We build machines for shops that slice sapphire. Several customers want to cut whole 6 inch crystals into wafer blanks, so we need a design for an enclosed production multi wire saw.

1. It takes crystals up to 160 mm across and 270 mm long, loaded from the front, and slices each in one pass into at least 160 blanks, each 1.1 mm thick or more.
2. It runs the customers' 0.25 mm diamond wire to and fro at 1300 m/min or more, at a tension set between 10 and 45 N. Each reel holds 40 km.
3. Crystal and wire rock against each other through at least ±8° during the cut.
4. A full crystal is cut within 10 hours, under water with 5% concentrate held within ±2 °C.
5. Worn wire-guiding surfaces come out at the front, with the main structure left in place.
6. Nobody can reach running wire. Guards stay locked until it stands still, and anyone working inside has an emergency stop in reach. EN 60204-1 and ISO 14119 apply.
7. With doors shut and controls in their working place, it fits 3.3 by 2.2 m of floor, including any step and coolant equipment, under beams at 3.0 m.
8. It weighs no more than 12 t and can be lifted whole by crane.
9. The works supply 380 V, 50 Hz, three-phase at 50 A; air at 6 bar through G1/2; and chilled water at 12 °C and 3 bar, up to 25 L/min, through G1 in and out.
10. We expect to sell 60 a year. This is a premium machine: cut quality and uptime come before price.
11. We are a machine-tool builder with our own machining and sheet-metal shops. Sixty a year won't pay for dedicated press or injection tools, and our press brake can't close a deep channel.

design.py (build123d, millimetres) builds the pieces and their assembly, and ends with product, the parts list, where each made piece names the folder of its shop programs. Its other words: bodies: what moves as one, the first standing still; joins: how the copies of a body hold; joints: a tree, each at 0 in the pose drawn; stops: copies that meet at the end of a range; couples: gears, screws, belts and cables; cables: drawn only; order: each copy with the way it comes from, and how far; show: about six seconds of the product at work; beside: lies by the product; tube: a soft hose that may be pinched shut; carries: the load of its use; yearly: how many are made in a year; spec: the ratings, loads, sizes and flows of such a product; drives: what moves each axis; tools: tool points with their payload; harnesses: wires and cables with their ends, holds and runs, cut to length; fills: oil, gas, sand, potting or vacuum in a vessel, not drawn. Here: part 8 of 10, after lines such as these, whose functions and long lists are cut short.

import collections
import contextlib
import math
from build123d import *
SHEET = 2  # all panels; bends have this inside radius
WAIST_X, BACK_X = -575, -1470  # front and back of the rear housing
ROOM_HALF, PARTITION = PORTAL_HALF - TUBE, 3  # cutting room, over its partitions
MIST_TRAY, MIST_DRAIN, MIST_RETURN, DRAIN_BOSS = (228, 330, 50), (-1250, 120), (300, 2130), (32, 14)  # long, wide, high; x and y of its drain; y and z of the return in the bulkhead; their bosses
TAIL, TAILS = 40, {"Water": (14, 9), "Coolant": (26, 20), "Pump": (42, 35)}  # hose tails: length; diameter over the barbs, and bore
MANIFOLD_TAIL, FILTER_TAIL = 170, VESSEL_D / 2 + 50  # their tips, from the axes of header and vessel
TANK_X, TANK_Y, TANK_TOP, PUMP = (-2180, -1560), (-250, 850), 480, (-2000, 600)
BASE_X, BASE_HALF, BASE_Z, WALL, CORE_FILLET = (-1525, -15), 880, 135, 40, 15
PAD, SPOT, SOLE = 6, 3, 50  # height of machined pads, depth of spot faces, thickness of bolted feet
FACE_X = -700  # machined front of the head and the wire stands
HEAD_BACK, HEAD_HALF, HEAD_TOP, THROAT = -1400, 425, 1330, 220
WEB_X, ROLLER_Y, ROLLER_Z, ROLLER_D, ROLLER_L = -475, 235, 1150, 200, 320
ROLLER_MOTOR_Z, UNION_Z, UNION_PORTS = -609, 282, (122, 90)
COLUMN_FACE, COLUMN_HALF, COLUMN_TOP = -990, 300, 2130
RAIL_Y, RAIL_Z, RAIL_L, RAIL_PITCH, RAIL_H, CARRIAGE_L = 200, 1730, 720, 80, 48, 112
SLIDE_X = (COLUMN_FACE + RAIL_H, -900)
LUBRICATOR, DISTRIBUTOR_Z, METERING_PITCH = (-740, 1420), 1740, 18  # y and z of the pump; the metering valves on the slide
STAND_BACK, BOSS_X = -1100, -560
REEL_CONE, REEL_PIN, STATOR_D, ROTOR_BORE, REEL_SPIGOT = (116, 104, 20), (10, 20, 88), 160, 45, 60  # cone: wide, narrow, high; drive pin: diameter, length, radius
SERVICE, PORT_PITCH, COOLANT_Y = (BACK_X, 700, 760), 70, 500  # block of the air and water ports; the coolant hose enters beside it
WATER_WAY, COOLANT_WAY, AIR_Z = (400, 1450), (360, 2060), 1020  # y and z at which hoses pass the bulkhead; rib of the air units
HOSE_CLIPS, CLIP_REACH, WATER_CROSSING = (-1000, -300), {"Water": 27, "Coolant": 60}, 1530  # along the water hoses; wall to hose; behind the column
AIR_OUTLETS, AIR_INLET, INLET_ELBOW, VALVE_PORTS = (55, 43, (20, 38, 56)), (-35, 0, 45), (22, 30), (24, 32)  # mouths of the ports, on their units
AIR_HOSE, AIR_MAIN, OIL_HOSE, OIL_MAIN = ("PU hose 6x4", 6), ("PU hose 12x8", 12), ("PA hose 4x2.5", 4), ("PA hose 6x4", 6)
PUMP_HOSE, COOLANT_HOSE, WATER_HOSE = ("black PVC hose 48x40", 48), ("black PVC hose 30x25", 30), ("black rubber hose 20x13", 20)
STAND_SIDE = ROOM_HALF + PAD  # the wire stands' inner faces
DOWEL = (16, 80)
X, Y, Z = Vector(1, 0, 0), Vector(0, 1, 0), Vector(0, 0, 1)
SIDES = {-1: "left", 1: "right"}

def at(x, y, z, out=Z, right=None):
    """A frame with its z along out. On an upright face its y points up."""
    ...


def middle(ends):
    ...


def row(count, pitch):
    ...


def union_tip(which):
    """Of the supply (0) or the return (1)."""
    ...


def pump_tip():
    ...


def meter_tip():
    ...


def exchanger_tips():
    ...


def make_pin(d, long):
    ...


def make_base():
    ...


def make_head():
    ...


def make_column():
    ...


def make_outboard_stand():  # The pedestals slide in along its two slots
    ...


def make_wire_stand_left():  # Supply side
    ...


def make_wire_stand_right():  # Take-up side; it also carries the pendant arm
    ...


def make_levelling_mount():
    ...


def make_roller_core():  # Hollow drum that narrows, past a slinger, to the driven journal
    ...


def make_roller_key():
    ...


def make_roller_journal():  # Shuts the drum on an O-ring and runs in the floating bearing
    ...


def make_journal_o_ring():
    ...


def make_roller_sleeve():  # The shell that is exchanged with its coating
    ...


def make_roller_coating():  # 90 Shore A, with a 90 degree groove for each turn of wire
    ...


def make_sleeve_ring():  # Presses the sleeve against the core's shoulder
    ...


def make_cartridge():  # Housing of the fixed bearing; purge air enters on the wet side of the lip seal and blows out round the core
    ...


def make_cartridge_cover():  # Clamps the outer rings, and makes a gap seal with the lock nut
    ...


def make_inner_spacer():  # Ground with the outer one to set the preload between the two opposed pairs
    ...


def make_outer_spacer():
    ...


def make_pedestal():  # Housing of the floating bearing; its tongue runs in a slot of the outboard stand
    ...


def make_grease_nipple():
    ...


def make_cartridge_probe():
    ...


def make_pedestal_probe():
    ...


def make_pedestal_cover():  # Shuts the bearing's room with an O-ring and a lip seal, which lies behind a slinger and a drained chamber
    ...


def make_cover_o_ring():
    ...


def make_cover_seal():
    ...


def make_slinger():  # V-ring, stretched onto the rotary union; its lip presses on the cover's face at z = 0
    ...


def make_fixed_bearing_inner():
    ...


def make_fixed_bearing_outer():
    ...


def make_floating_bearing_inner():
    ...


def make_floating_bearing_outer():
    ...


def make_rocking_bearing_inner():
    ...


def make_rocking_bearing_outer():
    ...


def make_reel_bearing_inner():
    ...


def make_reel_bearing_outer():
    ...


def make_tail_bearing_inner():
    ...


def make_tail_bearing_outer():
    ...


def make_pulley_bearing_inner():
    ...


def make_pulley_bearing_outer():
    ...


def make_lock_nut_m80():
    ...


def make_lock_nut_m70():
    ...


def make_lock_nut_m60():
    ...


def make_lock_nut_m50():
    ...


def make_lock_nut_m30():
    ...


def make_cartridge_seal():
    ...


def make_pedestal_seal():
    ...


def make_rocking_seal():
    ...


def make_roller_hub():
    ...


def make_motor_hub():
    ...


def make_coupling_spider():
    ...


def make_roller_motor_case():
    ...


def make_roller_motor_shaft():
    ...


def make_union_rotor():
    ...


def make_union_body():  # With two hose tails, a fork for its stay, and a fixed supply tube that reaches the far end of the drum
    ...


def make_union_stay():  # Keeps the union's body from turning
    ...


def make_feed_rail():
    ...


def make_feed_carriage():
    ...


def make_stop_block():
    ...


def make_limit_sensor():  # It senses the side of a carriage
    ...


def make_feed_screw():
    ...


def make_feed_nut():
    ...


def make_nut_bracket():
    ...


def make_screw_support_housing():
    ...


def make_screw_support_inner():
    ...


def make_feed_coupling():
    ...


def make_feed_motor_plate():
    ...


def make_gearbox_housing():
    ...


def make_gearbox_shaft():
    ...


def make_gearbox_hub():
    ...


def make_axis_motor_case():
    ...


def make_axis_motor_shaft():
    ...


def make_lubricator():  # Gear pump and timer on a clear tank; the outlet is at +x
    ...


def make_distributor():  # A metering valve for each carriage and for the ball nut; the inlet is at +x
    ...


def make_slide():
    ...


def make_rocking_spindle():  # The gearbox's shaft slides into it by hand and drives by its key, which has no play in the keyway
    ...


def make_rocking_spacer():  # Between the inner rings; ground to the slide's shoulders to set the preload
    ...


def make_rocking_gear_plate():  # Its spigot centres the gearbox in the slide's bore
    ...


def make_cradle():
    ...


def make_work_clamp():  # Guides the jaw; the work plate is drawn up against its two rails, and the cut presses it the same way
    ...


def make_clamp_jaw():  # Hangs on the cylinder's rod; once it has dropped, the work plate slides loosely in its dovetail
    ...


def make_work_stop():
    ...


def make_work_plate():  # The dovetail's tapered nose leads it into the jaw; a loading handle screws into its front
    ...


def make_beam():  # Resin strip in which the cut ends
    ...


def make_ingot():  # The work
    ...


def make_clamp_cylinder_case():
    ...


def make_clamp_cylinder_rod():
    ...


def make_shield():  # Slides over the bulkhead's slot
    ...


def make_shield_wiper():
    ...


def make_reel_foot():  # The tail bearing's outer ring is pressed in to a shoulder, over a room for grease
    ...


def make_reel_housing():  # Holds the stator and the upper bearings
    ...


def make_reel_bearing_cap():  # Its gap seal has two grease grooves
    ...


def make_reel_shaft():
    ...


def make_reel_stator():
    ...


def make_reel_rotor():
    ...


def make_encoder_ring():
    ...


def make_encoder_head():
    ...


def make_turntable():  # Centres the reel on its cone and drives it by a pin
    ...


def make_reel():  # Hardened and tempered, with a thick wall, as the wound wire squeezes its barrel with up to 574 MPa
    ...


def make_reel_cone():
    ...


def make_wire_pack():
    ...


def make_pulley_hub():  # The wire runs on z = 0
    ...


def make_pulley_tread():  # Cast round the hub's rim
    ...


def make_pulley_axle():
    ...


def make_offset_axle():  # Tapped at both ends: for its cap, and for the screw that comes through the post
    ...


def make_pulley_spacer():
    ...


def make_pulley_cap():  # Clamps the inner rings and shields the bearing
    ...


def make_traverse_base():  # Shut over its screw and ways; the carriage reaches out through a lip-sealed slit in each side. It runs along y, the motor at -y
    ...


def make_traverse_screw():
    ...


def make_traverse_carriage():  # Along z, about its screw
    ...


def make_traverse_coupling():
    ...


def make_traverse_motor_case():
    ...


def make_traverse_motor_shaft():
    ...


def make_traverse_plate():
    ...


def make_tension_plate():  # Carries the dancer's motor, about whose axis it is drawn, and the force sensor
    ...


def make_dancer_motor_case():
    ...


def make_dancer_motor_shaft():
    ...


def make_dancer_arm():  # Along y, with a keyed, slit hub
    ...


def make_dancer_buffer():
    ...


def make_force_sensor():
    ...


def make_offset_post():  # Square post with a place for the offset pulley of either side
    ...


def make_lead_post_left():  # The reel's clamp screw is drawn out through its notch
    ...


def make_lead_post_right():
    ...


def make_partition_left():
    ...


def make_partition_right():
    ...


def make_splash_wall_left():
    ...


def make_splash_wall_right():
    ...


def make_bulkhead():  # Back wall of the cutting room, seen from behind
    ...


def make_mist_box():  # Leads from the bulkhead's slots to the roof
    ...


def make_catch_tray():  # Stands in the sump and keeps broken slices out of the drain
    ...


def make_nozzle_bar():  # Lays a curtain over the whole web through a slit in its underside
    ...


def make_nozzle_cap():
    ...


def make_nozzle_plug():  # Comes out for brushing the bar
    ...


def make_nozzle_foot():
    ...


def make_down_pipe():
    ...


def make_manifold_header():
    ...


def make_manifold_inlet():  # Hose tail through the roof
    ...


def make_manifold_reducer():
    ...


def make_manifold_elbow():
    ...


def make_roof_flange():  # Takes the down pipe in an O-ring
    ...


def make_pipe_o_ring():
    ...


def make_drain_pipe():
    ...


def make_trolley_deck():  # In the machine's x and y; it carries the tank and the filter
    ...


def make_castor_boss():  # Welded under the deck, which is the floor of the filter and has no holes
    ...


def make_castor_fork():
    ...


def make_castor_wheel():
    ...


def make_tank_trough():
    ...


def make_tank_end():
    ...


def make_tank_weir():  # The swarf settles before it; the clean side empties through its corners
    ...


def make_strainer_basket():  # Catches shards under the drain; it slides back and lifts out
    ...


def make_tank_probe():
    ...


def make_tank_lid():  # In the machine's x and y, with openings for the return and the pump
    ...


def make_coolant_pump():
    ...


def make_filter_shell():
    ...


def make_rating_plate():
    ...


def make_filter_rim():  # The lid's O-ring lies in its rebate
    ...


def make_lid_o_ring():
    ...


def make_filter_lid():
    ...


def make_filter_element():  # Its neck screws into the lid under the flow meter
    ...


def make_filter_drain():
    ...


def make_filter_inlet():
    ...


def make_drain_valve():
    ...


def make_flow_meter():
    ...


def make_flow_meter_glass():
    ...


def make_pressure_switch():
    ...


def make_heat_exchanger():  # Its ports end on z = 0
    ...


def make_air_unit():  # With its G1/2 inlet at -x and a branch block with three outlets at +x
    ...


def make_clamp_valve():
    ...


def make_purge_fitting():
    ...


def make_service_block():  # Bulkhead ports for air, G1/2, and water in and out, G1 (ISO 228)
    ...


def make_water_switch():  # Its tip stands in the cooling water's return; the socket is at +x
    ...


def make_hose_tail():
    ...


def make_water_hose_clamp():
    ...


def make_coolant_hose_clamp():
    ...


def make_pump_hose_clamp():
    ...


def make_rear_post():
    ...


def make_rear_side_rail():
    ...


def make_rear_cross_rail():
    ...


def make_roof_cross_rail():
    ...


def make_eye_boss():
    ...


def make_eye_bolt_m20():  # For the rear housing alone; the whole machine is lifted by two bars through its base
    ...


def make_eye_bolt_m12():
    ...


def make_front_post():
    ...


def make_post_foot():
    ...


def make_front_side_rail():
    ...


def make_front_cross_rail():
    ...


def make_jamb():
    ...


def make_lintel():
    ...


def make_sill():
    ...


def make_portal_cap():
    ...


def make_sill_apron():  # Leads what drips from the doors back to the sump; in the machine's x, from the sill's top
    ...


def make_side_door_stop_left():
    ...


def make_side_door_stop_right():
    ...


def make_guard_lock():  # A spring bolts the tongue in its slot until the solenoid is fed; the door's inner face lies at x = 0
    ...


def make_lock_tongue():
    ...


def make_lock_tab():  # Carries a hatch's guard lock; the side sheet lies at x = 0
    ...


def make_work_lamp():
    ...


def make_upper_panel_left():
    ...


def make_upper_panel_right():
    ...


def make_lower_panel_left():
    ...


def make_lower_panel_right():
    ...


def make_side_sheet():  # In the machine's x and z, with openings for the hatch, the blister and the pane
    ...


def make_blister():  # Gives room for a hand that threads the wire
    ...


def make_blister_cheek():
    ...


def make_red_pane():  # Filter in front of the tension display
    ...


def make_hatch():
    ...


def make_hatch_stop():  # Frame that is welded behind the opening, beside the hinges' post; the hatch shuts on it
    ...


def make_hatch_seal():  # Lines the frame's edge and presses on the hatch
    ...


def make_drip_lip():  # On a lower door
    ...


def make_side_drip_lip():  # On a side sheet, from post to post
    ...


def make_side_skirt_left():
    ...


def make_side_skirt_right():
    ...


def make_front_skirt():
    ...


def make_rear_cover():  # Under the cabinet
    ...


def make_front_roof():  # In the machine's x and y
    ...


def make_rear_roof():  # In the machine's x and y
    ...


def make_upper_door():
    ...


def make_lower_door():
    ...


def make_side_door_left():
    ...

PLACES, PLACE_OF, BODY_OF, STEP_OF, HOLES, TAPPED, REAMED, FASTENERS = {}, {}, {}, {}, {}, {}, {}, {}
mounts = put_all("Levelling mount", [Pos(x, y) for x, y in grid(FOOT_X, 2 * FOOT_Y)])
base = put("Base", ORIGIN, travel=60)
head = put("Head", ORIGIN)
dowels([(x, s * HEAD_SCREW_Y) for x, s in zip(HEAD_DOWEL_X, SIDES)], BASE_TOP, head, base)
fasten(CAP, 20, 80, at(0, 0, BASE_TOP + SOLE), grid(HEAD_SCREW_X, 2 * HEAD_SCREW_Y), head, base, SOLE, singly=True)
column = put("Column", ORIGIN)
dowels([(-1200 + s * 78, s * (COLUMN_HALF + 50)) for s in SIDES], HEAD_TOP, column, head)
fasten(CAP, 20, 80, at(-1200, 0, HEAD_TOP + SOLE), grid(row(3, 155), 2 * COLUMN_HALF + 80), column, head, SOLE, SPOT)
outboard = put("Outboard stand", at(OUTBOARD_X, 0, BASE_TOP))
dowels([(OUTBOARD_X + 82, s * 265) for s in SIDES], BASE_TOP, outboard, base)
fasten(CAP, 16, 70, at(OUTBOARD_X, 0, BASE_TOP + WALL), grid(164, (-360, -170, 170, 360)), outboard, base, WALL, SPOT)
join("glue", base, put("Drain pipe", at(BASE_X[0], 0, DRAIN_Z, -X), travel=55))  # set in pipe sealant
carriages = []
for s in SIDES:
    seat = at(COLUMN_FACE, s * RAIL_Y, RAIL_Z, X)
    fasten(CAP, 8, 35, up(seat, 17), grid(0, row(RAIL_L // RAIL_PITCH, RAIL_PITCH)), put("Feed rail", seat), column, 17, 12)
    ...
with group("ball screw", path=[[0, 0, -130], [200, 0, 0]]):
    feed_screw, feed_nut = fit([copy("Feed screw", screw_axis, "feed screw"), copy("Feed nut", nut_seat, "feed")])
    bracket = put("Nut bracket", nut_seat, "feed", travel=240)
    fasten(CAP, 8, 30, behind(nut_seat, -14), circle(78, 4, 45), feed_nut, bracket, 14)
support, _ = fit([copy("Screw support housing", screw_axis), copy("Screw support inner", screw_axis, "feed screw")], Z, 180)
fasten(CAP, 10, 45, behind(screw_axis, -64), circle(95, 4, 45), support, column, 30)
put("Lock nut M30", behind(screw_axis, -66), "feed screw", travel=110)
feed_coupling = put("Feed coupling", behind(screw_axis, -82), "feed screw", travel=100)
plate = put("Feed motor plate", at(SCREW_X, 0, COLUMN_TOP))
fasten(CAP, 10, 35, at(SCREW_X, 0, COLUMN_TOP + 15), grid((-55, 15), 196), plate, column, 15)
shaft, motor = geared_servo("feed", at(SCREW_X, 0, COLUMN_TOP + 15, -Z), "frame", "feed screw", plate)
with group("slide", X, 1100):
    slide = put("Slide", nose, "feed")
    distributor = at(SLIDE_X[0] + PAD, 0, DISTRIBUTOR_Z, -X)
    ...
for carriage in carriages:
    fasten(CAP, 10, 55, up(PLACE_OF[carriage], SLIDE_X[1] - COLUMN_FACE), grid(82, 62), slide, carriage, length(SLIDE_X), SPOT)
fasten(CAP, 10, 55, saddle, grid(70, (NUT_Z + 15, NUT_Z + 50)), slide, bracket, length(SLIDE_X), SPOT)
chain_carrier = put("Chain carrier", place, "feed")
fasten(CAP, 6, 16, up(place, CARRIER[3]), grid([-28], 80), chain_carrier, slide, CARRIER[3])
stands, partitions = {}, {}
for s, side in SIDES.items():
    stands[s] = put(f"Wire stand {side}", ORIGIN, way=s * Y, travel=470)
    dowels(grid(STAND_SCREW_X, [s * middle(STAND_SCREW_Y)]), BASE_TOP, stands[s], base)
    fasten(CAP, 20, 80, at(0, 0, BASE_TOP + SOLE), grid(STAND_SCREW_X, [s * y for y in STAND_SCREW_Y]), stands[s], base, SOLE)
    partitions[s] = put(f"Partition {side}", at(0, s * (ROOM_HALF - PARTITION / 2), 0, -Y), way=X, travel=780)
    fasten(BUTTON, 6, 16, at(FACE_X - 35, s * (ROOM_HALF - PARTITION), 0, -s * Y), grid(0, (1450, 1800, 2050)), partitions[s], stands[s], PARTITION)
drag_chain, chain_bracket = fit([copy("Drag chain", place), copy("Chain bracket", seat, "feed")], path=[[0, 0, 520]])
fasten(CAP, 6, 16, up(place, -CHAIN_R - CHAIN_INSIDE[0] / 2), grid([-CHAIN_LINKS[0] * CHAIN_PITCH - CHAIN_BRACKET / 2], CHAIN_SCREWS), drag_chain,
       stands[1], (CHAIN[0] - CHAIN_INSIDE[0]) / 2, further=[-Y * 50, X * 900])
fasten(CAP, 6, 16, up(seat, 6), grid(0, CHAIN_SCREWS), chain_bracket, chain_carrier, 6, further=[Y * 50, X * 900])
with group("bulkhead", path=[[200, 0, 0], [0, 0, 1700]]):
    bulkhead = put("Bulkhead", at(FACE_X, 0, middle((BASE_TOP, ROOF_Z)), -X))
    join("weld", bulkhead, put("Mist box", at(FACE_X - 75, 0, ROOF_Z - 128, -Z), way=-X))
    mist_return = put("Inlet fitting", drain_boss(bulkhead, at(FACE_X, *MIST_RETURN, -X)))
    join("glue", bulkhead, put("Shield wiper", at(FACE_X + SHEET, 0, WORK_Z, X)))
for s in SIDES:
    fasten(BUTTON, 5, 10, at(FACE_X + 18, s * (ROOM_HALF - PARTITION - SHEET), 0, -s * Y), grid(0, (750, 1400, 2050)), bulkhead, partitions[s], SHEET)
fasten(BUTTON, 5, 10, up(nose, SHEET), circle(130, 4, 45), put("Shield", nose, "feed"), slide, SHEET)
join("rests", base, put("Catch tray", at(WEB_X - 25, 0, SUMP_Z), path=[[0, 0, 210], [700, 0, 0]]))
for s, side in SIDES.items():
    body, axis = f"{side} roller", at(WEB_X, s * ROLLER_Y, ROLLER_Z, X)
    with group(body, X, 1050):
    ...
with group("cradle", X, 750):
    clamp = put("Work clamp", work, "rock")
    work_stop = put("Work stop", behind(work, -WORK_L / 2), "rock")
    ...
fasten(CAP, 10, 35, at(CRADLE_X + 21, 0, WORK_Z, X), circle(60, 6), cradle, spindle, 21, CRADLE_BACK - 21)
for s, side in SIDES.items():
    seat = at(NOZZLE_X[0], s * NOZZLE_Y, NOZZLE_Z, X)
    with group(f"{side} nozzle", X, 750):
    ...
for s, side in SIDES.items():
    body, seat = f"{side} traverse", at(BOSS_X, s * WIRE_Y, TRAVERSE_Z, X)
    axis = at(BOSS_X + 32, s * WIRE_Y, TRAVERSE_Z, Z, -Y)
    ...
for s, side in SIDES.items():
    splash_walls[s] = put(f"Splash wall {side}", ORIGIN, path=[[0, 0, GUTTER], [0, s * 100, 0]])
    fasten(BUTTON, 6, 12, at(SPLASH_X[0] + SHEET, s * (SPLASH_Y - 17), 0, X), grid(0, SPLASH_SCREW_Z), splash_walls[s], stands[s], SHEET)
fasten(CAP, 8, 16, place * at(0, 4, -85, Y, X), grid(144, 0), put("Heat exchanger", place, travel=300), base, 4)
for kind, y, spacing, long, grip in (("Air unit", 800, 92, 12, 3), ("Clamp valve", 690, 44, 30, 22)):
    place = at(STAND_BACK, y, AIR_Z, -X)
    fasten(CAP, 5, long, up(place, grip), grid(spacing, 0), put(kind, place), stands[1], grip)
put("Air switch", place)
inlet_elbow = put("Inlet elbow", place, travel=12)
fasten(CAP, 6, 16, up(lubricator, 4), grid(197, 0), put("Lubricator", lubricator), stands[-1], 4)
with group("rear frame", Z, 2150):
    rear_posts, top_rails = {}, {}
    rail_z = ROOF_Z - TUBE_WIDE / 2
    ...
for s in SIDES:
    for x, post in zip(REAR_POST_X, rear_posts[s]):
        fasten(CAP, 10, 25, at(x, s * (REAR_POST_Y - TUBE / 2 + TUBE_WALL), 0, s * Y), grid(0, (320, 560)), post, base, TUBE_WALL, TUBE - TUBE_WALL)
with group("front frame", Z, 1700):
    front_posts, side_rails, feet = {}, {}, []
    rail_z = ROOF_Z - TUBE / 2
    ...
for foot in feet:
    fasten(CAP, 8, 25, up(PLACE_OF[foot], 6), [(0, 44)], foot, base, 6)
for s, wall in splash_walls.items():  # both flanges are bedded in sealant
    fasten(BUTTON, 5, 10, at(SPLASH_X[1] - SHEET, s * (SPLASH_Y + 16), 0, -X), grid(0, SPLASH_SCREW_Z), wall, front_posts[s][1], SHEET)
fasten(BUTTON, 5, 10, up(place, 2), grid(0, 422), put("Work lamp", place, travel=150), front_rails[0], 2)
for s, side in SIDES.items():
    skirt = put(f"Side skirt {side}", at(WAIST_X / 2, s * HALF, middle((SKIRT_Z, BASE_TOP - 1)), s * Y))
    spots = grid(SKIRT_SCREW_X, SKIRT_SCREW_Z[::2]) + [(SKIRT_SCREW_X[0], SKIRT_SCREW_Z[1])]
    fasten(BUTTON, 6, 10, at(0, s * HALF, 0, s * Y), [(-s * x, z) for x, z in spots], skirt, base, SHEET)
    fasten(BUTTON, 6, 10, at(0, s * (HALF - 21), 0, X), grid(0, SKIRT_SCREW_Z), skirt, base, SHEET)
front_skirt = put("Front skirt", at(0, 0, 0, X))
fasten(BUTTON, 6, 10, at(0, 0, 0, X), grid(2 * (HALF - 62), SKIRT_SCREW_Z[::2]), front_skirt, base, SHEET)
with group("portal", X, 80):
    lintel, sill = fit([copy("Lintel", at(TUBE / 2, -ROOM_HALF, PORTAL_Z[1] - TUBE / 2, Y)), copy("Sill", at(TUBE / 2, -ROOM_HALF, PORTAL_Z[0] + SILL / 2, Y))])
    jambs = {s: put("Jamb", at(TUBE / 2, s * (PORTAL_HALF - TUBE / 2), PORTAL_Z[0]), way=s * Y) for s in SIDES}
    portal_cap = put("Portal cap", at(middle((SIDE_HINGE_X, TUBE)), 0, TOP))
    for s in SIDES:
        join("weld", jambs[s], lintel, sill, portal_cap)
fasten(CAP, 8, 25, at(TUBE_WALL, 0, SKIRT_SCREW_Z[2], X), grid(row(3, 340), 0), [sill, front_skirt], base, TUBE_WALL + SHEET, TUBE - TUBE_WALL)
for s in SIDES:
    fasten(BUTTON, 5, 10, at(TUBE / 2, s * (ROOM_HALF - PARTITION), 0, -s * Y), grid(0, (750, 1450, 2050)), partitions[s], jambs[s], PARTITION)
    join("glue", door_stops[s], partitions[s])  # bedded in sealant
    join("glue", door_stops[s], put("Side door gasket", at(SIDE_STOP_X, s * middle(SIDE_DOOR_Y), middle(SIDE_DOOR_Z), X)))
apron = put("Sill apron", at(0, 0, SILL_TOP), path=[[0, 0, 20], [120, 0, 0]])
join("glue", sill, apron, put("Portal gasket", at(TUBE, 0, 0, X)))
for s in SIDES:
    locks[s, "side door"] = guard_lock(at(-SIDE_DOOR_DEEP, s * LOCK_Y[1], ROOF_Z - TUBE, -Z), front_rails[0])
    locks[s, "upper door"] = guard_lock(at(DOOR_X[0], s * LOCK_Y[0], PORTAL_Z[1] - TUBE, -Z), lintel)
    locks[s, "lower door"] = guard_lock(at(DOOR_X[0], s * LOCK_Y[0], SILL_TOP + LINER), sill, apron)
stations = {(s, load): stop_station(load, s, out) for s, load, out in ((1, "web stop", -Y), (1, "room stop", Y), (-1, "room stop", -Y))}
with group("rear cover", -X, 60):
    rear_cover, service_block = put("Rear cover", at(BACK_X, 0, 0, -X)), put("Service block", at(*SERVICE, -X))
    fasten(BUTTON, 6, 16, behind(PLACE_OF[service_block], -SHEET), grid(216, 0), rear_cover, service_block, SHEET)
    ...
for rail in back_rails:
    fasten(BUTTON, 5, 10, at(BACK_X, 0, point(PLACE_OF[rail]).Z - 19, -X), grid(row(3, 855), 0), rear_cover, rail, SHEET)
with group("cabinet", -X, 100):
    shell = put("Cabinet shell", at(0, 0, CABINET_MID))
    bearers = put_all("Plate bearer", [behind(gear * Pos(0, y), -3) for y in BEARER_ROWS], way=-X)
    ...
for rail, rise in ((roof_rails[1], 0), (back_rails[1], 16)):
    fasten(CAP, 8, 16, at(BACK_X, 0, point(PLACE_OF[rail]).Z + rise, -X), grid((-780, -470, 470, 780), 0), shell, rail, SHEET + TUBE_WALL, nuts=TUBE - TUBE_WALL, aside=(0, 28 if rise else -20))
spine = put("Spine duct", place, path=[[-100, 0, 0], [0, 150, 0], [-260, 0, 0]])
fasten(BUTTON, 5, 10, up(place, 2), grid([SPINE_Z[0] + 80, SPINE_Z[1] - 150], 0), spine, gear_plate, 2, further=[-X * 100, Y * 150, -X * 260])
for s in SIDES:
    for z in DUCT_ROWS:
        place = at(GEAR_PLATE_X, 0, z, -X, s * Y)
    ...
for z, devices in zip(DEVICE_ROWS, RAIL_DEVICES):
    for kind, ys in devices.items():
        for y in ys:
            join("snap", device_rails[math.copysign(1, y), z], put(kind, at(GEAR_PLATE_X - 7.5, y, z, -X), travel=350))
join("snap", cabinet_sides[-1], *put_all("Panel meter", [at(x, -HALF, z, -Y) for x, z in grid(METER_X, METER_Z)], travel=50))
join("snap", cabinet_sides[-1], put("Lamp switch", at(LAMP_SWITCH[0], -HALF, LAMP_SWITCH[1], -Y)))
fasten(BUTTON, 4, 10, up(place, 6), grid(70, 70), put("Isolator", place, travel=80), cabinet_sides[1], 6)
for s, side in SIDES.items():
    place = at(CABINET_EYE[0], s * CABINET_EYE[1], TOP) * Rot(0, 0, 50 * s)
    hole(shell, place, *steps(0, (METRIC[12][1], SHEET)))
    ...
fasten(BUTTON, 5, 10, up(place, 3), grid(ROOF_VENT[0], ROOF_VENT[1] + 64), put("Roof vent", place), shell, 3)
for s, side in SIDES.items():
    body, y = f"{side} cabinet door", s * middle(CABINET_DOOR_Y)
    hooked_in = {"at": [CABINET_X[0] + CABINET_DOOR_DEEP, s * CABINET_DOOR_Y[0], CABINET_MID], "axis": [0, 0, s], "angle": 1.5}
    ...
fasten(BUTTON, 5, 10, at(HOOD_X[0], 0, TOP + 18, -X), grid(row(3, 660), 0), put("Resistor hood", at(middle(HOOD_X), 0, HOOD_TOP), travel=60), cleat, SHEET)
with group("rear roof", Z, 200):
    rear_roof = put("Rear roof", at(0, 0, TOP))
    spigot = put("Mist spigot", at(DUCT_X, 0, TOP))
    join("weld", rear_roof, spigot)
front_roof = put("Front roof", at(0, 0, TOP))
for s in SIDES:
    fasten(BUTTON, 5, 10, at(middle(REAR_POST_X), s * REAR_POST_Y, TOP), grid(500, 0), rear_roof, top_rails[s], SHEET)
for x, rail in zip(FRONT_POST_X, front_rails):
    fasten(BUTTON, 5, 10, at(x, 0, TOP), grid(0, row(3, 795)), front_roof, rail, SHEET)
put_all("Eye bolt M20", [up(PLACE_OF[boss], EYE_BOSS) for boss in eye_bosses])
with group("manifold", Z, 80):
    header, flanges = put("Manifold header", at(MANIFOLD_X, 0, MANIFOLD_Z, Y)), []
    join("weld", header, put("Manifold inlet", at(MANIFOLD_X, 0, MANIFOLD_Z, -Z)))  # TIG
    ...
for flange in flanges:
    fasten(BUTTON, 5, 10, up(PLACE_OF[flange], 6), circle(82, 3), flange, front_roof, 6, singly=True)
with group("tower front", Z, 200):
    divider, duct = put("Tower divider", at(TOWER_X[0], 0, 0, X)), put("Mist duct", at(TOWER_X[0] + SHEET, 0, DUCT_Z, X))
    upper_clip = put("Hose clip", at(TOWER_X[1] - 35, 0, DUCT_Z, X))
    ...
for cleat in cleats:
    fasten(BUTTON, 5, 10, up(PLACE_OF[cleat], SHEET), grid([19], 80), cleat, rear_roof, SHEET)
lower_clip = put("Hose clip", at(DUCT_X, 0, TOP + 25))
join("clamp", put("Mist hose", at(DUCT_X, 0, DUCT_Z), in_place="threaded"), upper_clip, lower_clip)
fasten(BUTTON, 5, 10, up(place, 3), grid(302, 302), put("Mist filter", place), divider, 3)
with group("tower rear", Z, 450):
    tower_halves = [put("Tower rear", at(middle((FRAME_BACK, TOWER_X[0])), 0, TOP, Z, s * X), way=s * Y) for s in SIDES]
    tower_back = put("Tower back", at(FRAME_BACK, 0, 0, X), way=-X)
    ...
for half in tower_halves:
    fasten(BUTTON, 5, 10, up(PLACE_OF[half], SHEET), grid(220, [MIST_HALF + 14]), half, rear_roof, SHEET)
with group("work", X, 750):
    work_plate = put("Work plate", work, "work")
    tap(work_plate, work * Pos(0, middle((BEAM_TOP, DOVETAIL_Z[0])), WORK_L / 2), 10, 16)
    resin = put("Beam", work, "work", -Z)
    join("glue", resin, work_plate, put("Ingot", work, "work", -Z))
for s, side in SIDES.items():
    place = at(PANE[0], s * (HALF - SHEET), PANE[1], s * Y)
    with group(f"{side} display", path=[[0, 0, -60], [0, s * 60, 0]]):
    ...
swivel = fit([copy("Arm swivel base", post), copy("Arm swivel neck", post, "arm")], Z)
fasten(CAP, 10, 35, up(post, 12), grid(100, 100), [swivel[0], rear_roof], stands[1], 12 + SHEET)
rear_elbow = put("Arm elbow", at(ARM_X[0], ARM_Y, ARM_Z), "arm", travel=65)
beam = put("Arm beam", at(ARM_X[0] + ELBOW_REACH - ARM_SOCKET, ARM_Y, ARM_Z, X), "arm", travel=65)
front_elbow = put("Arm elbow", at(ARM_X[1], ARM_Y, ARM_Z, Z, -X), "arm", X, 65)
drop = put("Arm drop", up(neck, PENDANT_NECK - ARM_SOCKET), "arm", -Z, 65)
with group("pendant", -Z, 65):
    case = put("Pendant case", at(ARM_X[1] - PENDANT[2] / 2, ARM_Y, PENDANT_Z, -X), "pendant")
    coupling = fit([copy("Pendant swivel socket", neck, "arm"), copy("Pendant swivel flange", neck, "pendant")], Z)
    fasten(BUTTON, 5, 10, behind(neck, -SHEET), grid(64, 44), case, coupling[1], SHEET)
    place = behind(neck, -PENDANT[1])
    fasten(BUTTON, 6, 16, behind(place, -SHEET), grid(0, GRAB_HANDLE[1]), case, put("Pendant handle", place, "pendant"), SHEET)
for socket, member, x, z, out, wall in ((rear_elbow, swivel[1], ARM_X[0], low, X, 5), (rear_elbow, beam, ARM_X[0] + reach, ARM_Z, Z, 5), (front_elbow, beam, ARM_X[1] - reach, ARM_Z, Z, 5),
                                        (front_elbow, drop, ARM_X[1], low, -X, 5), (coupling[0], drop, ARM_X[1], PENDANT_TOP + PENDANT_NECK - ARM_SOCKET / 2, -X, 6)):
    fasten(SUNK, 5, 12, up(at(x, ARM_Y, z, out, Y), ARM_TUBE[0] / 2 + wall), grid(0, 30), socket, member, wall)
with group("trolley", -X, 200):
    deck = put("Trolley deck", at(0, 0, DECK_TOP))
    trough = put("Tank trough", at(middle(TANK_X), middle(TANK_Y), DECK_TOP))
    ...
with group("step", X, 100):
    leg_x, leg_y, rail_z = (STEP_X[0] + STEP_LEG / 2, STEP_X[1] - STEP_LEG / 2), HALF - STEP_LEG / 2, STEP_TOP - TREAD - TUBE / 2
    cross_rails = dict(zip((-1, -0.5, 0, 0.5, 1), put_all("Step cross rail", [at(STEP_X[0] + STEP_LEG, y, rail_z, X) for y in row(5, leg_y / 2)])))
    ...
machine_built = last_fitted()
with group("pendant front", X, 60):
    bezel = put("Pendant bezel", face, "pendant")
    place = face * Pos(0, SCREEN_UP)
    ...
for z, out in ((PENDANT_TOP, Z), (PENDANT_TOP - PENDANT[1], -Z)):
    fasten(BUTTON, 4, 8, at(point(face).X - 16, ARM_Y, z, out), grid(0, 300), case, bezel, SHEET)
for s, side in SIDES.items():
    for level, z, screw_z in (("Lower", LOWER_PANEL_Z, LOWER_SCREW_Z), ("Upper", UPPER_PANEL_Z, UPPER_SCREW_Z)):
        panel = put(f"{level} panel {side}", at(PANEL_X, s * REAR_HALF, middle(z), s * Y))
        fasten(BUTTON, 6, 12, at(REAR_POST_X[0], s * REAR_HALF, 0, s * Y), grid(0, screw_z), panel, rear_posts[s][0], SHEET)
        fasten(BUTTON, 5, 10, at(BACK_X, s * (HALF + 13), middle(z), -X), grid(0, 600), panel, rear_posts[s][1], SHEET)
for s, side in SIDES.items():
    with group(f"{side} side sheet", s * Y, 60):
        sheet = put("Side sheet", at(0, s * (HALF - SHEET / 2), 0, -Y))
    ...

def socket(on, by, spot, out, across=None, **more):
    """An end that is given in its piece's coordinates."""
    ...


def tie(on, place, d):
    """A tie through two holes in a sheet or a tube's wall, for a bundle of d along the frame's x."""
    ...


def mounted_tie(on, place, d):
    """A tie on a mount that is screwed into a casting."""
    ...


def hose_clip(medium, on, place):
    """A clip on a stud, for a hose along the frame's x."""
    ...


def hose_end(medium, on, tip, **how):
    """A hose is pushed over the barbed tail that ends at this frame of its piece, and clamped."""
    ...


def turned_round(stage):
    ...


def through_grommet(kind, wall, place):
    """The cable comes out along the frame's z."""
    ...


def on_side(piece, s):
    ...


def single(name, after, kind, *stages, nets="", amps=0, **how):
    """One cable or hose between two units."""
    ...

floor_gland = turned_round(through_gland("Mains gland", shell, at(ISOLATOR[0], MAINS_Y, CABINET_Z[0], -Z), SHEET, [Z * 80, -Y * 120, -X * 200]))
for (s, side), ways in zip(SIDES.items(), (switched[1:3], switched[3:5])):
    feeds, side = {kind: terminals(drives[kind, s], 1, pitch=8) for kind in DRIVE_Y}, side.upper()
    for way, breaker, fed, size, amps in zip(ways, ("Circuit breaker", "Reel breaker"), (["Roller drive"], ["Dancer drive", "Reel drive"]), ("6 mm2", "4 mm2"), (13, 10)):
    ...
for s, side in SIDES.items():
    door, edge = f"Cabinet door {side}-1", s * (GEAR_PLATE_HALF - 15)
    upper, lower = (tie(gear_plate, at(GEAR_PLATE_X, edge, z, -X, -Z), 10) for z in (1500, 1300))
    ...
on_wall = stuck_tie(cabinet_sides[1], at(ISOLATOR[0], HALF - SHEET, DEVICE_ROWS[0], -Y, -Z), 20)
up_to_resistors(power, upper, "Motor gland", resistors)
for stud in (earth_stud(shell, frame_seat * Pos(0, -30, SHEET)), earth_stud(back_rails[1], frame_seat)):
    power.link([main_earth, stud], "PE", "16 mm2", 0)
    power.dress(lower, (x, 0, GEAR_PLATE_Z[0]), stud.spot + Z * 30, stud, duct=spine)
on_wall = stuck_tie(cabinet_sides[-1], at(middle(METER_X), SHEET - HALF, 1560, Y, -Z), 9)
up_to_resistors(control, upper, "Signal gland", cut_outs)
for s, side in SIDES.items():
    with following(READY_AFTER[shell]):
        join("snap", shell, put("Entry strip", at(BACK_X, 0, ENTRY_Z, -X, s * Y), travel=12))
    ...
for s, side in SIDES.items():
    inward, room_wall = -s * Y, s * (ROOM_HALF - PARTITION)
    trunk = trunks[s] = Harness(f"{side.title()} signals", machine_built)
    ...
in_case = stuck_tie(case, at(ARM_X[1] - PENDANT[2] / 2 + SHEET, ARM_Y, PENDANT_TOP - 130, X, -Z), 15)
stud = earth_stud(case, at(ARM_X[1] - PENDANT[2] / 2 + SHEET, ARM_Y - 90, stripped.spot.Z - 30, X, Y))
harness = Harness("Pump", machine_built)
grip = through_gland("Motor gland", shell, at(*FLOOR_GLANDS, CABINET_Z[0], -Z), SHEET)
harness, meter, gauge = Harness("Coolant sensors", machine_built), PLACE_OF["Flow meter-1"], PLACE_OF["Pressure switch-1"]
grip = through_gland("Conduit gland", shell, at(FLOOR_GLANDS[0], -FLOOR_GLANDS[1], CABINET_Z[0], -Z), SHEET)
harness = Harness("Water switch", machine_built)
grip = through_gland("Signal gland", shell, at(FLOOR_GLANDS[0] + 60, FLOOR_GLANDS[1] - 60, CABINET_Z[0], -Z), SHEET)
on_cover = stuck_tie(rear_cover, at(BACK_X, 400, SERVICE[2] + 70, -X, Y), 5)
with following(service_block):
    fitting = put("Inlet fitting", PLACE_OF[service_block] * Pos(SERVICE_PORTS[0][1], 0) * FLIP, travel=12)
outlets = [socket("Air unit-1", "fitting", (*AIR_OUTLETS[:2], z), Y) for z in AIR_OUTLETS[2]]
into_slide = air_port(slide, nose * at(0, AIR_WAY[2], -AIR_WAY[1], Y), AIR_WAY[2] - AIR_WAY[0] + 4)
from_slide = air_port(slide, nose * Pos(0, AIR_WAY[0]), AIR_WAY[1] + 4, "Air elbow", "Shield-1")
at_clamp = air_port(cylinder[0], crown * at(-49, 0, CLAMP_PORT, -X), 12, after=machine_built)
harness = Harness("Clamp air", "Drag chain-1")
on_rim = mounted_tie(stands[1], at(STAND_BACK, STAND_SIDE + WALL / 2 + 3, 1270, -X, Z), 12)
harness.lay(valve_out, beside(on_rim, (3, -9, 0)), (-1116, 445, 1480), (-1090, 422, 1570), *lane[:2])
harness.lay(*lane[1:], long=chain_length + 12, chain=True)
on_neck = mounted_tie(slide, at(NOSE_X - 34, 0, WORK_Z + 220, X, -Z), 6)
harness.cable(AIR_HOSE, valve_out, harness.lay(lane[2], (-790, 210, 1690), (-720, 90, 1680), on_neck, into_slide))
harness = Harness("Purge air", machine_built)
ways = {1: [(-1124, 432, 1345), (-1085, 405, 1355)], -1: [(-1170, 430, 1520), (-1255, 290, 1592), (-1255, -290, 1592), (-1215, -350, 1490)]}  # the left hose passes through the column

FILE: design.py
for outlet, (s, spots) in zip(outlets, ways.items()):
    end = socket(on_side("Purge fitting", s), "fitting", (0, 0, 20), Z)
    harness.lay(outlet, on_rim)
    harness.cable(AIR_HOSE, outlet, harness.lay(on_rim, *spots, mounted_tie(head, at(-980, s * 402, HEAD_TOP), 6), end.spot + (-35, s * 35, 38), end))

# Coolant: pump, filter, heat exchanger, manifold
water_out, water_in, coolant_in, coolant_out = (hose_end(medium, "Heat exchanger-1", tip) for medium, tip in exchanger_tips())
single("Pump to filter", machine_built, PUMP_HOSE, hose_end("Pump", "Coolant pump-1", pump_tip()), tie(tank_lid, at(-1850, -150, TANK_TOP + PARTITION, Z, -Y), PUMP_HOSE[1]),
       (-1800, -450, 505), (-1657, -625, 452), (-1565, -775, 300), (-1640, -785, 190), hose_end("Pump", "Filter inlet-1", Pos(0, 0, FILTER_TAIL)))
single("Filter to exchanger", machine_built, COOLANT_HOSE, hose_end("Coolant", "Flow meter-1", meter_tip()), (-1880, -280, 575), (-1760, 100, 600), (-1690, 330, 640),
       (-1600, 470, 735), turned_round(through_grommet("Coolant grommet", rear_cover, at(BACK_X, COOLANT_Y, SERVICE[2], -X))), coolant_in)

single("Exchanger to manifold", machine_built, COOLANT_HOSE, coolant_out, (-1345, 560, 1020), (-1345, 590, 1250), (-1335, 520, 1520), hose_clip("Coolant", column, at(-1310, COLUMN_HALF, 1810, Y, Z)),
       (-1275, COOLANT_WAY[0], 2005), hose_clip("Coolant", column, at(-1145, COLUMN_HALF, COOLANT_WAY[1], Y, X)), through_grommet("Coolant grommet", bulkhead, at(FACE_X + SHEET, *COOLANT_WAY, X)),
       (-590, 290, 2020), (-520, 120, 2000), hose_end("Coolant", "Manifold inlet-1", Pos(0, 0, MANIFOLD_TAIL), path=[[0, 0, -200], [700, 0, 0]]))

# What the mist filter separates runs back into the cutting room; a dip in the hose is its trap against the fan's suction
single("Mist drain", machine_built, AIR_MAIN, socket(mist_drain, "fitting", (0, *INLET_ELBOW[::-1]), Y), (-1190, 250, 2170), mounted_tie(column, at(-1020, 275, COLUMN_TOP - PAD), AIR_MAIN[1]),
       (-870, MIST_RETURN[0], MIST_RETURN[1] - 45), socket(mist_return, "fitting", (0, 0, 26), Z))

# Cooling water: inlet, right roller, left roller, heat exchanger, outlet
union_ports = {(s, which): hose_end("Water", on_side("Union body", s), union_tip(which)) for s in SIDES for which in (0, 1)}


def water_run(s, which):
    """From beside the column, through the bulkhead and over the wire to a rotary union."""
    end, y, z = union_ports[s, which], s * WATER_WAY[0], WATER_WAY[1]
    x, port_y, low = end.spot
    return [hose_clip("Water", stands[s], at(HOSE_CLIPS[0], s * STAND_SIDE, z, -s * Y, X)), through_grommet("Water grommet", bulkhead, at(FACE_X + SHEET, y, z, X)),
            hose_clip("Water", partitions[s], at(HOSE_CLIPS[1], s * (ROOM_HALF - PARTITION), z, -s * Y, X)), (x - 45, y, z - 80), (x, y, low + 20), (x, middle((y, port_y)), low - 85), end]


water_tails = [hose_end("Water", f"Hose tail-{n}", Pos(0, 0, 10 + TAIL)) for n in (1, 2)]
single("Water to right roller", machine_built, WATER_HOSE, water_tails[0], (-1320, 690, 860), (-1260, 620, 1150), (-1190, 455, 1370), *water_run(1, 0))
single("Water to left roller", machine_built, WATER_HOSE, union_ports[1, 1], *[(WEB_X + UNION_Z + middle(UNION_PORTS), y, ROLLER_Z - 190) for y in (120, -120)], union_ports[-1, 0])
single("Water to exchanger", machine_built, WATER_HOSE, water_in, (-1360, 635, 1020), (-1400, 640, 1380), (-1425, 500, WATER_CROSSING - 10),
       *[hose_clip("Water", column, at(HEAD_BACK, y, WATER_CROSSING, -X)) for y in (230, -230)], (-1340, -370, WATER_CROSSING - 10), *water_run(-1, 1))
single("Water to outlet", machine_built, WATER_HOSE, water_out, water_tails[1])

# Oil: the main line stands in a loop beside the slide, and each metering valve feeds one carriage or the ball nut
outlet, d = socket("Lubricator-1", "fitting", (93, 28, 62.5), X), OIL_MAIN[1]
single("Oil main", machine_built, OIL_MAIN, outlet, outlet.spot + (0, -45, 60), outlet.spot + (15, 40, 130), mounted_tie(stands[-1], at(STAND_BACK, -STAND_SIDE - WALL / 2 - 3, 1490, -X, Y), d),
       (STAND_BACK + 20, 20 - STAND_SIDE, 1495), mounted_tie(stands[-1], at(STAND_BACK + 60, -STAND_SIDE, 1550, Y, Z), d), (-1005, -385, DISTRIBUTOR_Z - 55),
       mounted_tie(slide, at(SLIDE_X[0] + PAD, -RAIL_Y - 45, DISTRIBUTOR_Z, -X, Y), d), socket("Distributor-1", "fitting", (70, 0, 14), X))
valves = [socket("Distributor-1", "fitting", (-y, 40, 14), Y, after=chain_carrier) for y in row(5, METERING_PITCH)]
single("Oil to the ball nut", feed_coupling, OIL_HOSE, valves[2], socket(feed_nut, "fitting", (46.5, 0, -7), X), slack=2)
for (s, side), (lower, upper) in zip(SIDES.items(), (carriages[:2], carriages[2:])):
    for level, carriage, valve, out, (y, z) in (("lower", lower, valves[2 + 2 * s], Y, (90, 66)), ("upper", upper, valves[2 + s], -Y, (65, 74))):
        end = socket(carriage, "fitting", out * (CARRIAGE_L / 2) + Z * (RAIL_H - 8), out)
        single(f"Oil to the {level} {side} carriage", feed_coupling, OIL_HOSE, valve, (valve.spot.X, s * y, DISTRIBUTOR_Z + z), end)


def placed(piece, shape):
    return [place * shape for place in PLACES[piece]]


if __name__ == "__main__":
    assembly = Compound(children=[
        *placed("Base", make_base()),  # Base
        *placed("Head", make_head()),  # Head
        *placed("Column", make_column()),  # Column
        *placed("Outboard stand", make_outboard_stand()),  # Outboard stand
        *placed("Wire stand left", make_wire_stand_left()),  # Wire stand left
        *placed("Wire stand right", make_wire_stand_right()),  # Wire stand right
        *placed("Levelling mount", make_levelling_mount()),  # Levelling mount
        *placed("Roller core", make_roller_core()),  # Roller core
        *placed("Roller key", make_roller_key()),  # Roller key
        *placed("Roller journal", make_roller_journal()),  # Roller journal
        *placed("Journal O-ring", make_journal_o_ring()),  # Journal O-ring
        *placed("Roller sleeve", make_roller_sleeve()),  # Roller sleeve
        *placed("Roller coating", make_roller_coating()),  # Roller coating
        *placed("Sleeve ring", make_sleeve_ring()),  # Sleeve ring
        *placed("Cartridge", make_cartridge()),  # Cartridge
        *placed("Cartridge cover", make_cartridge_cover()),  # Cartridge cover
        *placed("Inner spacer", make_inner_spacer()),  # Inner spacer
        *placed("Outer spacer", make_outer_spacer()),  # Outer spacer
        *placed("Pedestal", make_pedestal()),  # Pedestal
        *placed("Pedestal cover", make_pedestal_cover()),  # Pedestal cover
        *placed("Cover O-ring", make_cover_o_ring()),  # Cover O-ring
        *placed("Cover seal", make_cover_seal()),  # Cover seal
        *placed("Slinger", make_slinger()),  # Slinger
        *placed("Fixed bearing inner", make_fixed_bearing_inner()),  # Fixed bearing inner
        *placed("Fixed bearing outer", make_fixed_bearing_outer()),  # Fixed bearing outer
        *placed("Floating bearing inner", make_floating_bearing_inner()),  # Floating bearing inner
        *placed("Floating bearing outer", make_floating_bearing_outer()),  # Floating bearing outer
        *placed("Rocking bearing inner", make_rocking_bearing_inner()),  # Rocking bearing inner
        *placed("Rocking bearing outer", make_rocking_bearing_outer()),  # Rocking bearing outer
        *placed("Reel bearing inner", make_reel_bearing_inner()),  # Reel bearing inner
        *placed("Reel bearing outer", make_reel_bearing_outer()),  # Reel bearing outer
        *placed("Tail bearing inner", make_tail_bearing_inner()),  # Tail bearing inner
        *placed("Tail bearing outer", make_tail_bearing_outer()),  # Tail bearing outer
        *placed("Pulley bearing inner", make_pulley_bearing_inner()),  # Pulley bearing inner
        *placed("Pulley bearing outer", make_pulley_bearing_outer()),  # Pulley bearing outer
        *placed("Lock nut M80", make_lock_nut_m80()),  # Lock nut M80
        *placed("Lock nut M70", make_lock_nut_m70()),  # Lock nut M70
        *placed("Lock nut M60", make_lock_nut_m60()),  # Lock nut M60
        *placed("Lock nut M50", make_lock_nut_m50()),  # Lock nut M50
        *placed("Lock nut M30", make_lock_nut_m30()),  # Lock nut M30
        *placed("Cartridge seal", make_cartridge_seal()),  # Cartridge seal
        *placed("Pedestal seal", make_pedestal_seal()),  # Pedestal seal
        *placed("Rocking seal", make_rocking_seal()),  # Rocking seal
        *placed("Roller hub", make_roller_hub()),  # Roller hub
        *placed("Motor hub", make_motor_hub()),  # Motor hub
        *placed("Coupling spider", make_coupling_spider()),  # Coupling spider
        *placed("Roller motor case", make_roller_motor_case()),  # Roller motor case
        *placed("Roller motor shaft", make_roller_motor_shaft()),  # Roller motor shaft
        *placed("Union rotor", make_union_rotor()),  # Union rotor
        *placed("Union body", make_union_body()),  # Union body
        *placed("Dowel", make_pin(*DOWEL)),  # Dowel
        *placed("Drive pin", make_pin(*REEL_PIN[:2])),  # Drive pin
        *placed("Grease nipple", make_grease_nipple()),  # Grease nipple
        *placed("Cartridge probe", make_cartridge_probe()),  # Cartridge probe
        *placed("Pedestal probe", make_pedestal_probe()),  # Pedestal probe
        *placed("Union stay", make_union_stay()),  # Union stay
        *placed("Lubricator", make_lubricator()),  # Lubricator
        *placed("Distributor", make_distributor()),  # Distributor
        *placed("Lid O-ring", make_lid_o_ring()),  # Lid O-ring
        *placed("Hose tail", make_hose_tail()),  # Hose tail
        *placed("Water switch", make_water_switch()),  # Water switch
        *placed("Water hose clamp", make_water_hose_clamp()),  # Water hose clamp
        *placed("Coolant hose clamp", make_coolant_hose_clamp()),  # Coolant hose clamp
        *placed("Pump hose clamp", make_pump_hose_clamp()),  # Pump hose clamp
        *placed("Feed rail", make_feed_rail()),  # Feed rail
        *placed("Feed carriage", make_feed_carriage()),  # Feed carriage
        *placed("Stop block", make_stop_block()),  # Stop block
        *placed("Limit sensor", make_limit_sensor()),  # Limit sensor
        *placed("Feed screw", make_feed_screw()),  # Feed screw
        *placed("Feed nut", make_feed_nut()),  # Feed nut
        *placed("Nut bracket", make_nut_bracket()),  # Nut bracket
        *placed("Screw support housing", make_screw_support_housing()),  # Screw support housing
        *placed("Screw support inner", make_screw_support_inner()),  # Screw support inner
        *placed("Feed coupling", make_feed_coupling()),  # Feed coupling
        *placed("Feed motor plate", make_feed_motor_plate()),  # Feed motor plate
        *placed("Gearbox housing", make_gearbox_housing()),  # Gearbox housing
        *placed("Gearbox shaft", make_gearbox_shaft()),  # Gearbox shaft
        *placed("Gearbox hub", make_gearbox_hub()),  # Gearbox hub
        *placed("Axis motor case", make_axis_motor_case()),  # Axis motor case
        *placed("Axis motor shaft", make_axis_motor_shaft()),  # Axis motor shaft
        *placed("Slide", make_slide()),  # Slide
        *placed("Rocking spindle", make_rocking_spindle()),  # Rocking spindle
        *placed("Rocking spacer", make_rocking_spacer()),  # Rocking spacer
        *placed("Rocking gear plate", make_rocking_gear_plate()),  # Rocking gear plate
        *placed("Cradle", make_cradle()),  # Cradle
        *placed("Work clamp", make_work_clamp()),  # Work clamp
        *placed("Clamp jaw", make_clamp_jaw()),  # Clamp jaw
        *placed("Work stop", make_work_stop()),  # Work stop
        *placed("Work plate", make_work_plate()),  # Work plate
        *placed("Beam", make_beam()),  # Beam
        *placed("Ingot", make_ingot()),  # Ingot
        *placed("Clamp cylinder case", make_clamp_cylinder_case()),  # Clamp cylinder case
        *placed("Clamp cylinder rod", make_clamp_cylinder_rod()),  # Clamp cylinder rod
        *placed("Shield", make_shield()),  # Shield
        *placed("Shield wiper", make_shield_wiper()),  # Shield wiper
        *placed("Reel foot", make_reel_foot()),  # Reel foot
        *placed("Reel housing", make_reel_housing()),  # Reel housing
        *placed("Reel bearing cap", make_reel_bearing_cap()),  # Reel bearing cap
        *placed("Reel shaft", make_reel_shaft()),  # Reel shaft
        *placed("Reel stator", make_reel_stator()),  # Reel stator
        *placed("Reel rotor", make_reel_rotor()),  # Reel rotor
        *placed("Encoder ring", make_encoder_ring()),  # Encoder ring
        *placed("Encoder head", make_encoder_head()),  # Encoder head
        *placed("Turntable", make_turntable()),  # Turntable
        *placed("Reel", make_reel()),  # Reel
        *placed("Reel cone", make_reel_cone()),  # Reel cone
        *placed("Wire pack", make_wire_pack()),  # Wire pack
        *placed("Pulley hub", make_pulley_hub()),  # Pulley hub
        *placed("Pulley tread", make_pulley_tread()),  # Pulley tread
        *placed("Pulley axle", make_pulley_axle()),  # Pulley axle
        *placed("Offset axle", make_offset_axle()),  # Offset axle
        *placed("Pulley spacer", make_pulley_spacer()),  # Pulley spacer
        *placed("Pulley cap", make_pulley_cap()),  # Pulley cap
        *placed("Traverse base", make_traverse_base()),  # Traverse base
        *placed("Traverse screw", make_traverse_screw()),  # Traverse screw
        *placed("Traverse carriage", make_traverse_carriage()),  # Traverse carriage
        *placed("Traverse coupling", make_traverse_coupling()),  # Traverse coupling
        *placed("Traverse motor case", make_traverse_motor_case()),  # Traverse motor case
        *placed("Traverse motor shaft", make_traverse_motor_shaft()),  # Traverse motor shaft
        *placed("Traverse plate", make_traverse_plate()),  # Traverse plate
        *placed("Tension plate", make_tension_plate()),  # Tension plate
        *placed("Dancer motor case", make_dancer_motor_case()),  # Dancer motor case
        *placed("Dancer motor shaft", make_dancer_motor_shaft()),  # Dancer motor shaft
        *placed("Dancer arm", make_dancer_arm()),  # Dancer arm
        *placed("Dancer buffer", make_dancer_buffer()),  # Dancer buffer
        *placed("Force sensor", make_force_sensor()),  # Force sensor
        *placed("Offset post", make_offset_post()),  # Offset post
        *placed("Lead post left", make_lead_post_left()),  # Lead post left
        *placed("Lead post right", make_lead_post_right()),  # Lead post right
        *placed("Partition left", make_partition_left()),  # Partition left
        *placed("Partition right", make_partition_right()),  # Partition right
        *placed("Splash wall left", make_splash_wall_left()),  # Splash wall left
        *placed("Splash wall right", make_splash_wall_right()),  # Splash wall right
        *placed("Bulkhead", make_bulkhead()),  # Bulkhead
        *placed("Mist box", make_mist_box()),  # Mist box
        *placed("Catch tray", make_catch_tray()),  # Catch tray
        *placed("Nozzle bar", make_nozzle_bar()),  # Nozzle bar
        *placed("Nozzle cap", make_nozzle_cap()),  # Nozzle cap
        *placed("Nozzle plug", make_nozzle_plug()),  # Nozzle plug
        *placed("Nozzle foot", make_nozzle_foot()),  # Nozzle foot
        *placed("Down pipe", make_down_pipe()),  # Down pipe
        *placed("Manifold header", make_manifold_header()),  # Manifold header
        *placed("Manifold inlet", make_manifold_inlet()),  # Manifold inlet

        *placed("Manifold reducer", make_manifold_reducer()),  # Manifold reducer
        *placed("Manifold elbow", make_manifold_elbow()),  # Manifold elbow
        *placed("Roof flange", make_roof_flange()),  # Roof flange
        *placed("Pipe O-ring", make_pipe_o_ring()),  # Pipe O-ring
        *placed("Drain pipe", make_drain_pipe()),  # Drain pipe
        *placed("Trolley deck", make_trolley_deck()),  # Trolley deck
        *placed("Castor boss", make_castor_boss()),  # Castor boss
        *placed("Castor fork", make_castor_fork()),  # Castor fork
        *placed("Castor wheel", make_castor_wheel()),  # Castor wheel
        *placed("Tank trough", make_tank_trough()),  # Tank trough
        *placed("Tank end", make_tank_end()),  # Tank end
        *placed("Tank weir", make_tank_weir()),  # Tank weir
        *placed("Strainer basket", make_strainer_basket()),  # Strainer basket
        *placed("Tank probe", make_tank_probe()),  # Tank probe
        *placed("Tank lid", make_tank_lid()),  # Tank lid
        *placed("Coolant pump", make_coolant_pump()),  # Coolant pump
        *placed("Filter shell", make_filter_shell()),  # Filter shell
        *placed("Rating plate", make_rating_plate()),  # Rating plate
        *placed("Filter rim", make_filter_rim()),  # Filter rim
        *placed("Filter lid", make_filter_lid()),  # Filter lid
        *placed("Filter element", make_filter_element()),  # Filter element
        *placed("Filter drain", make_filter_drain()),  # Filter drain
        *placed("Filter inlet", make_filter_inlet()),  # Filter inlet
        *placed("Drain valve", make_drain_valve()),  # Drain valve
        *placed("Flow meter", make_flow_meter()),  # Flow meter
        *placed("Flow meter glass", make_flow_meter_glass()),  # Flow meter glass
        *placed("Pressure switch", make_pressure_switch()),  # Pressure switch
        *placed("Heat exchanger", make_heat_exchanger()),  # Heat exchanger
        *placed("Air unit", make_air_unit()),  # Air unit
        *placed("Clamp valve", make_clamp_valve()),  # Clamp valve
        *placed("Purge fitting", make_purge_fitting()),  # Purge fitting
        *placed("Service block", make_service_block()),  # Service block
        *placed("Rear post", make_rear_post()),  # Rear post
        *placed("Rear side rail", make_rear_side_rail()),  # Rear side rail
        *placed("Rear cross rail", make_rear_cross_rail()),  # Rear cross rail
        *placed("Roof cross rail", make_roof_cross_rail()),  # Roof cross rail
        *placed("Eye boss", make_eye_boss()),  # Eye boss
        *placed("Eye bolt M20", make_eye_bolt_m20()),  # Eye bolt M20
        *placed("Eye bolt M12", make_eye_bolt_m12()),  # Eye bolt M12
        *placed("Front post", make_front_post()),  # Front post
        *placed("Post foot", make_post_foot()),  # Post foot
        *placed("Front side rail", make_front_side_rail()),  # Front side rail
        *placed("Front cross rail", make_front_cross_rail()),  # Front cross rail
        *placed("Jamb", make_jamb()),  # Jamb
        *placed("Lintel", make_lintel()),  # Lintel
        *placed("Sill", make_sill()),  # Sill
        *placed("Portal cap", make_portal_cap()),  # Portal cap
        *placed("Sill apron", make_sill_apron()),  # Sill apron
        *placed("Side door stop left", make_side_door_stop_left()),  # Side door stop left
        *placed("Side door stop right", make_side_door_stop_right()),  # Side door stop right
        *placed("Guard lock", make_guard_lock()),  # Guard lock
        *placed("Lock tongue", make_lock_tongue()),  # Lock tongue
        *placed("Lock tab", make_lock_tab()),  # Lock tab
        *placed("Work lamp", make_work_lamp()),  # Work lamp
        *placed("Upper panel left", make_upper_panel_left()),  # Upper panel left
        *placed("Upper panel right", make_upper_panel_right()),  # Upper panel right
        *placed("Lower panel left", make_lower_panel_left()),  # Lower panel left
        *placed("Lower panel right", make_lower_panel_right()),  # Lower panel right
        *placed("Side sheet", make_side_sheet()),  # Side sheet
        *placed("Blister", make_blister()),  # Blister
        *placed("Blister cheek", make_blister_cheek()),  # Blister cheek
        *placed("Red pane", make_red_pane()),  # Red pane
        *placed("Hatch", make_hatch()),  # Hatch
        *placed("Hatch stop", make_hatch_stop()),  # Hatch stop
        *placed("Hatch seal", make_hatch_seal()),  # Hatch seal
        *placed("Drip lip", make_drip_lip()),  # Drip lip
        *placed("Side drip lip", make_side_drip_lip()),  # Side drip lip
        *placed("Side skirt left", make_side_skirt_left()),  # Side skirt left
        *placed("Side skirt right", make_side_skirt_right()),  # Side skirt right
        *placed("Front skirt", make_front_skirt()),  # Front skirt
        *placed("Rear cover", make_rear_cover()),  # Rear cover
        *placed("Front roof", make_front_roof()),  # Front roof
        *placed("Rear roof", make_rear_roof()),  # Rear roof
        *placed("Upper door", make_upper_door()),  # Upper door
        *placed("Lower door", make_lower_door()),  # Lower door
        *placed("Side door left", make_side_door_left()),  # Side door left
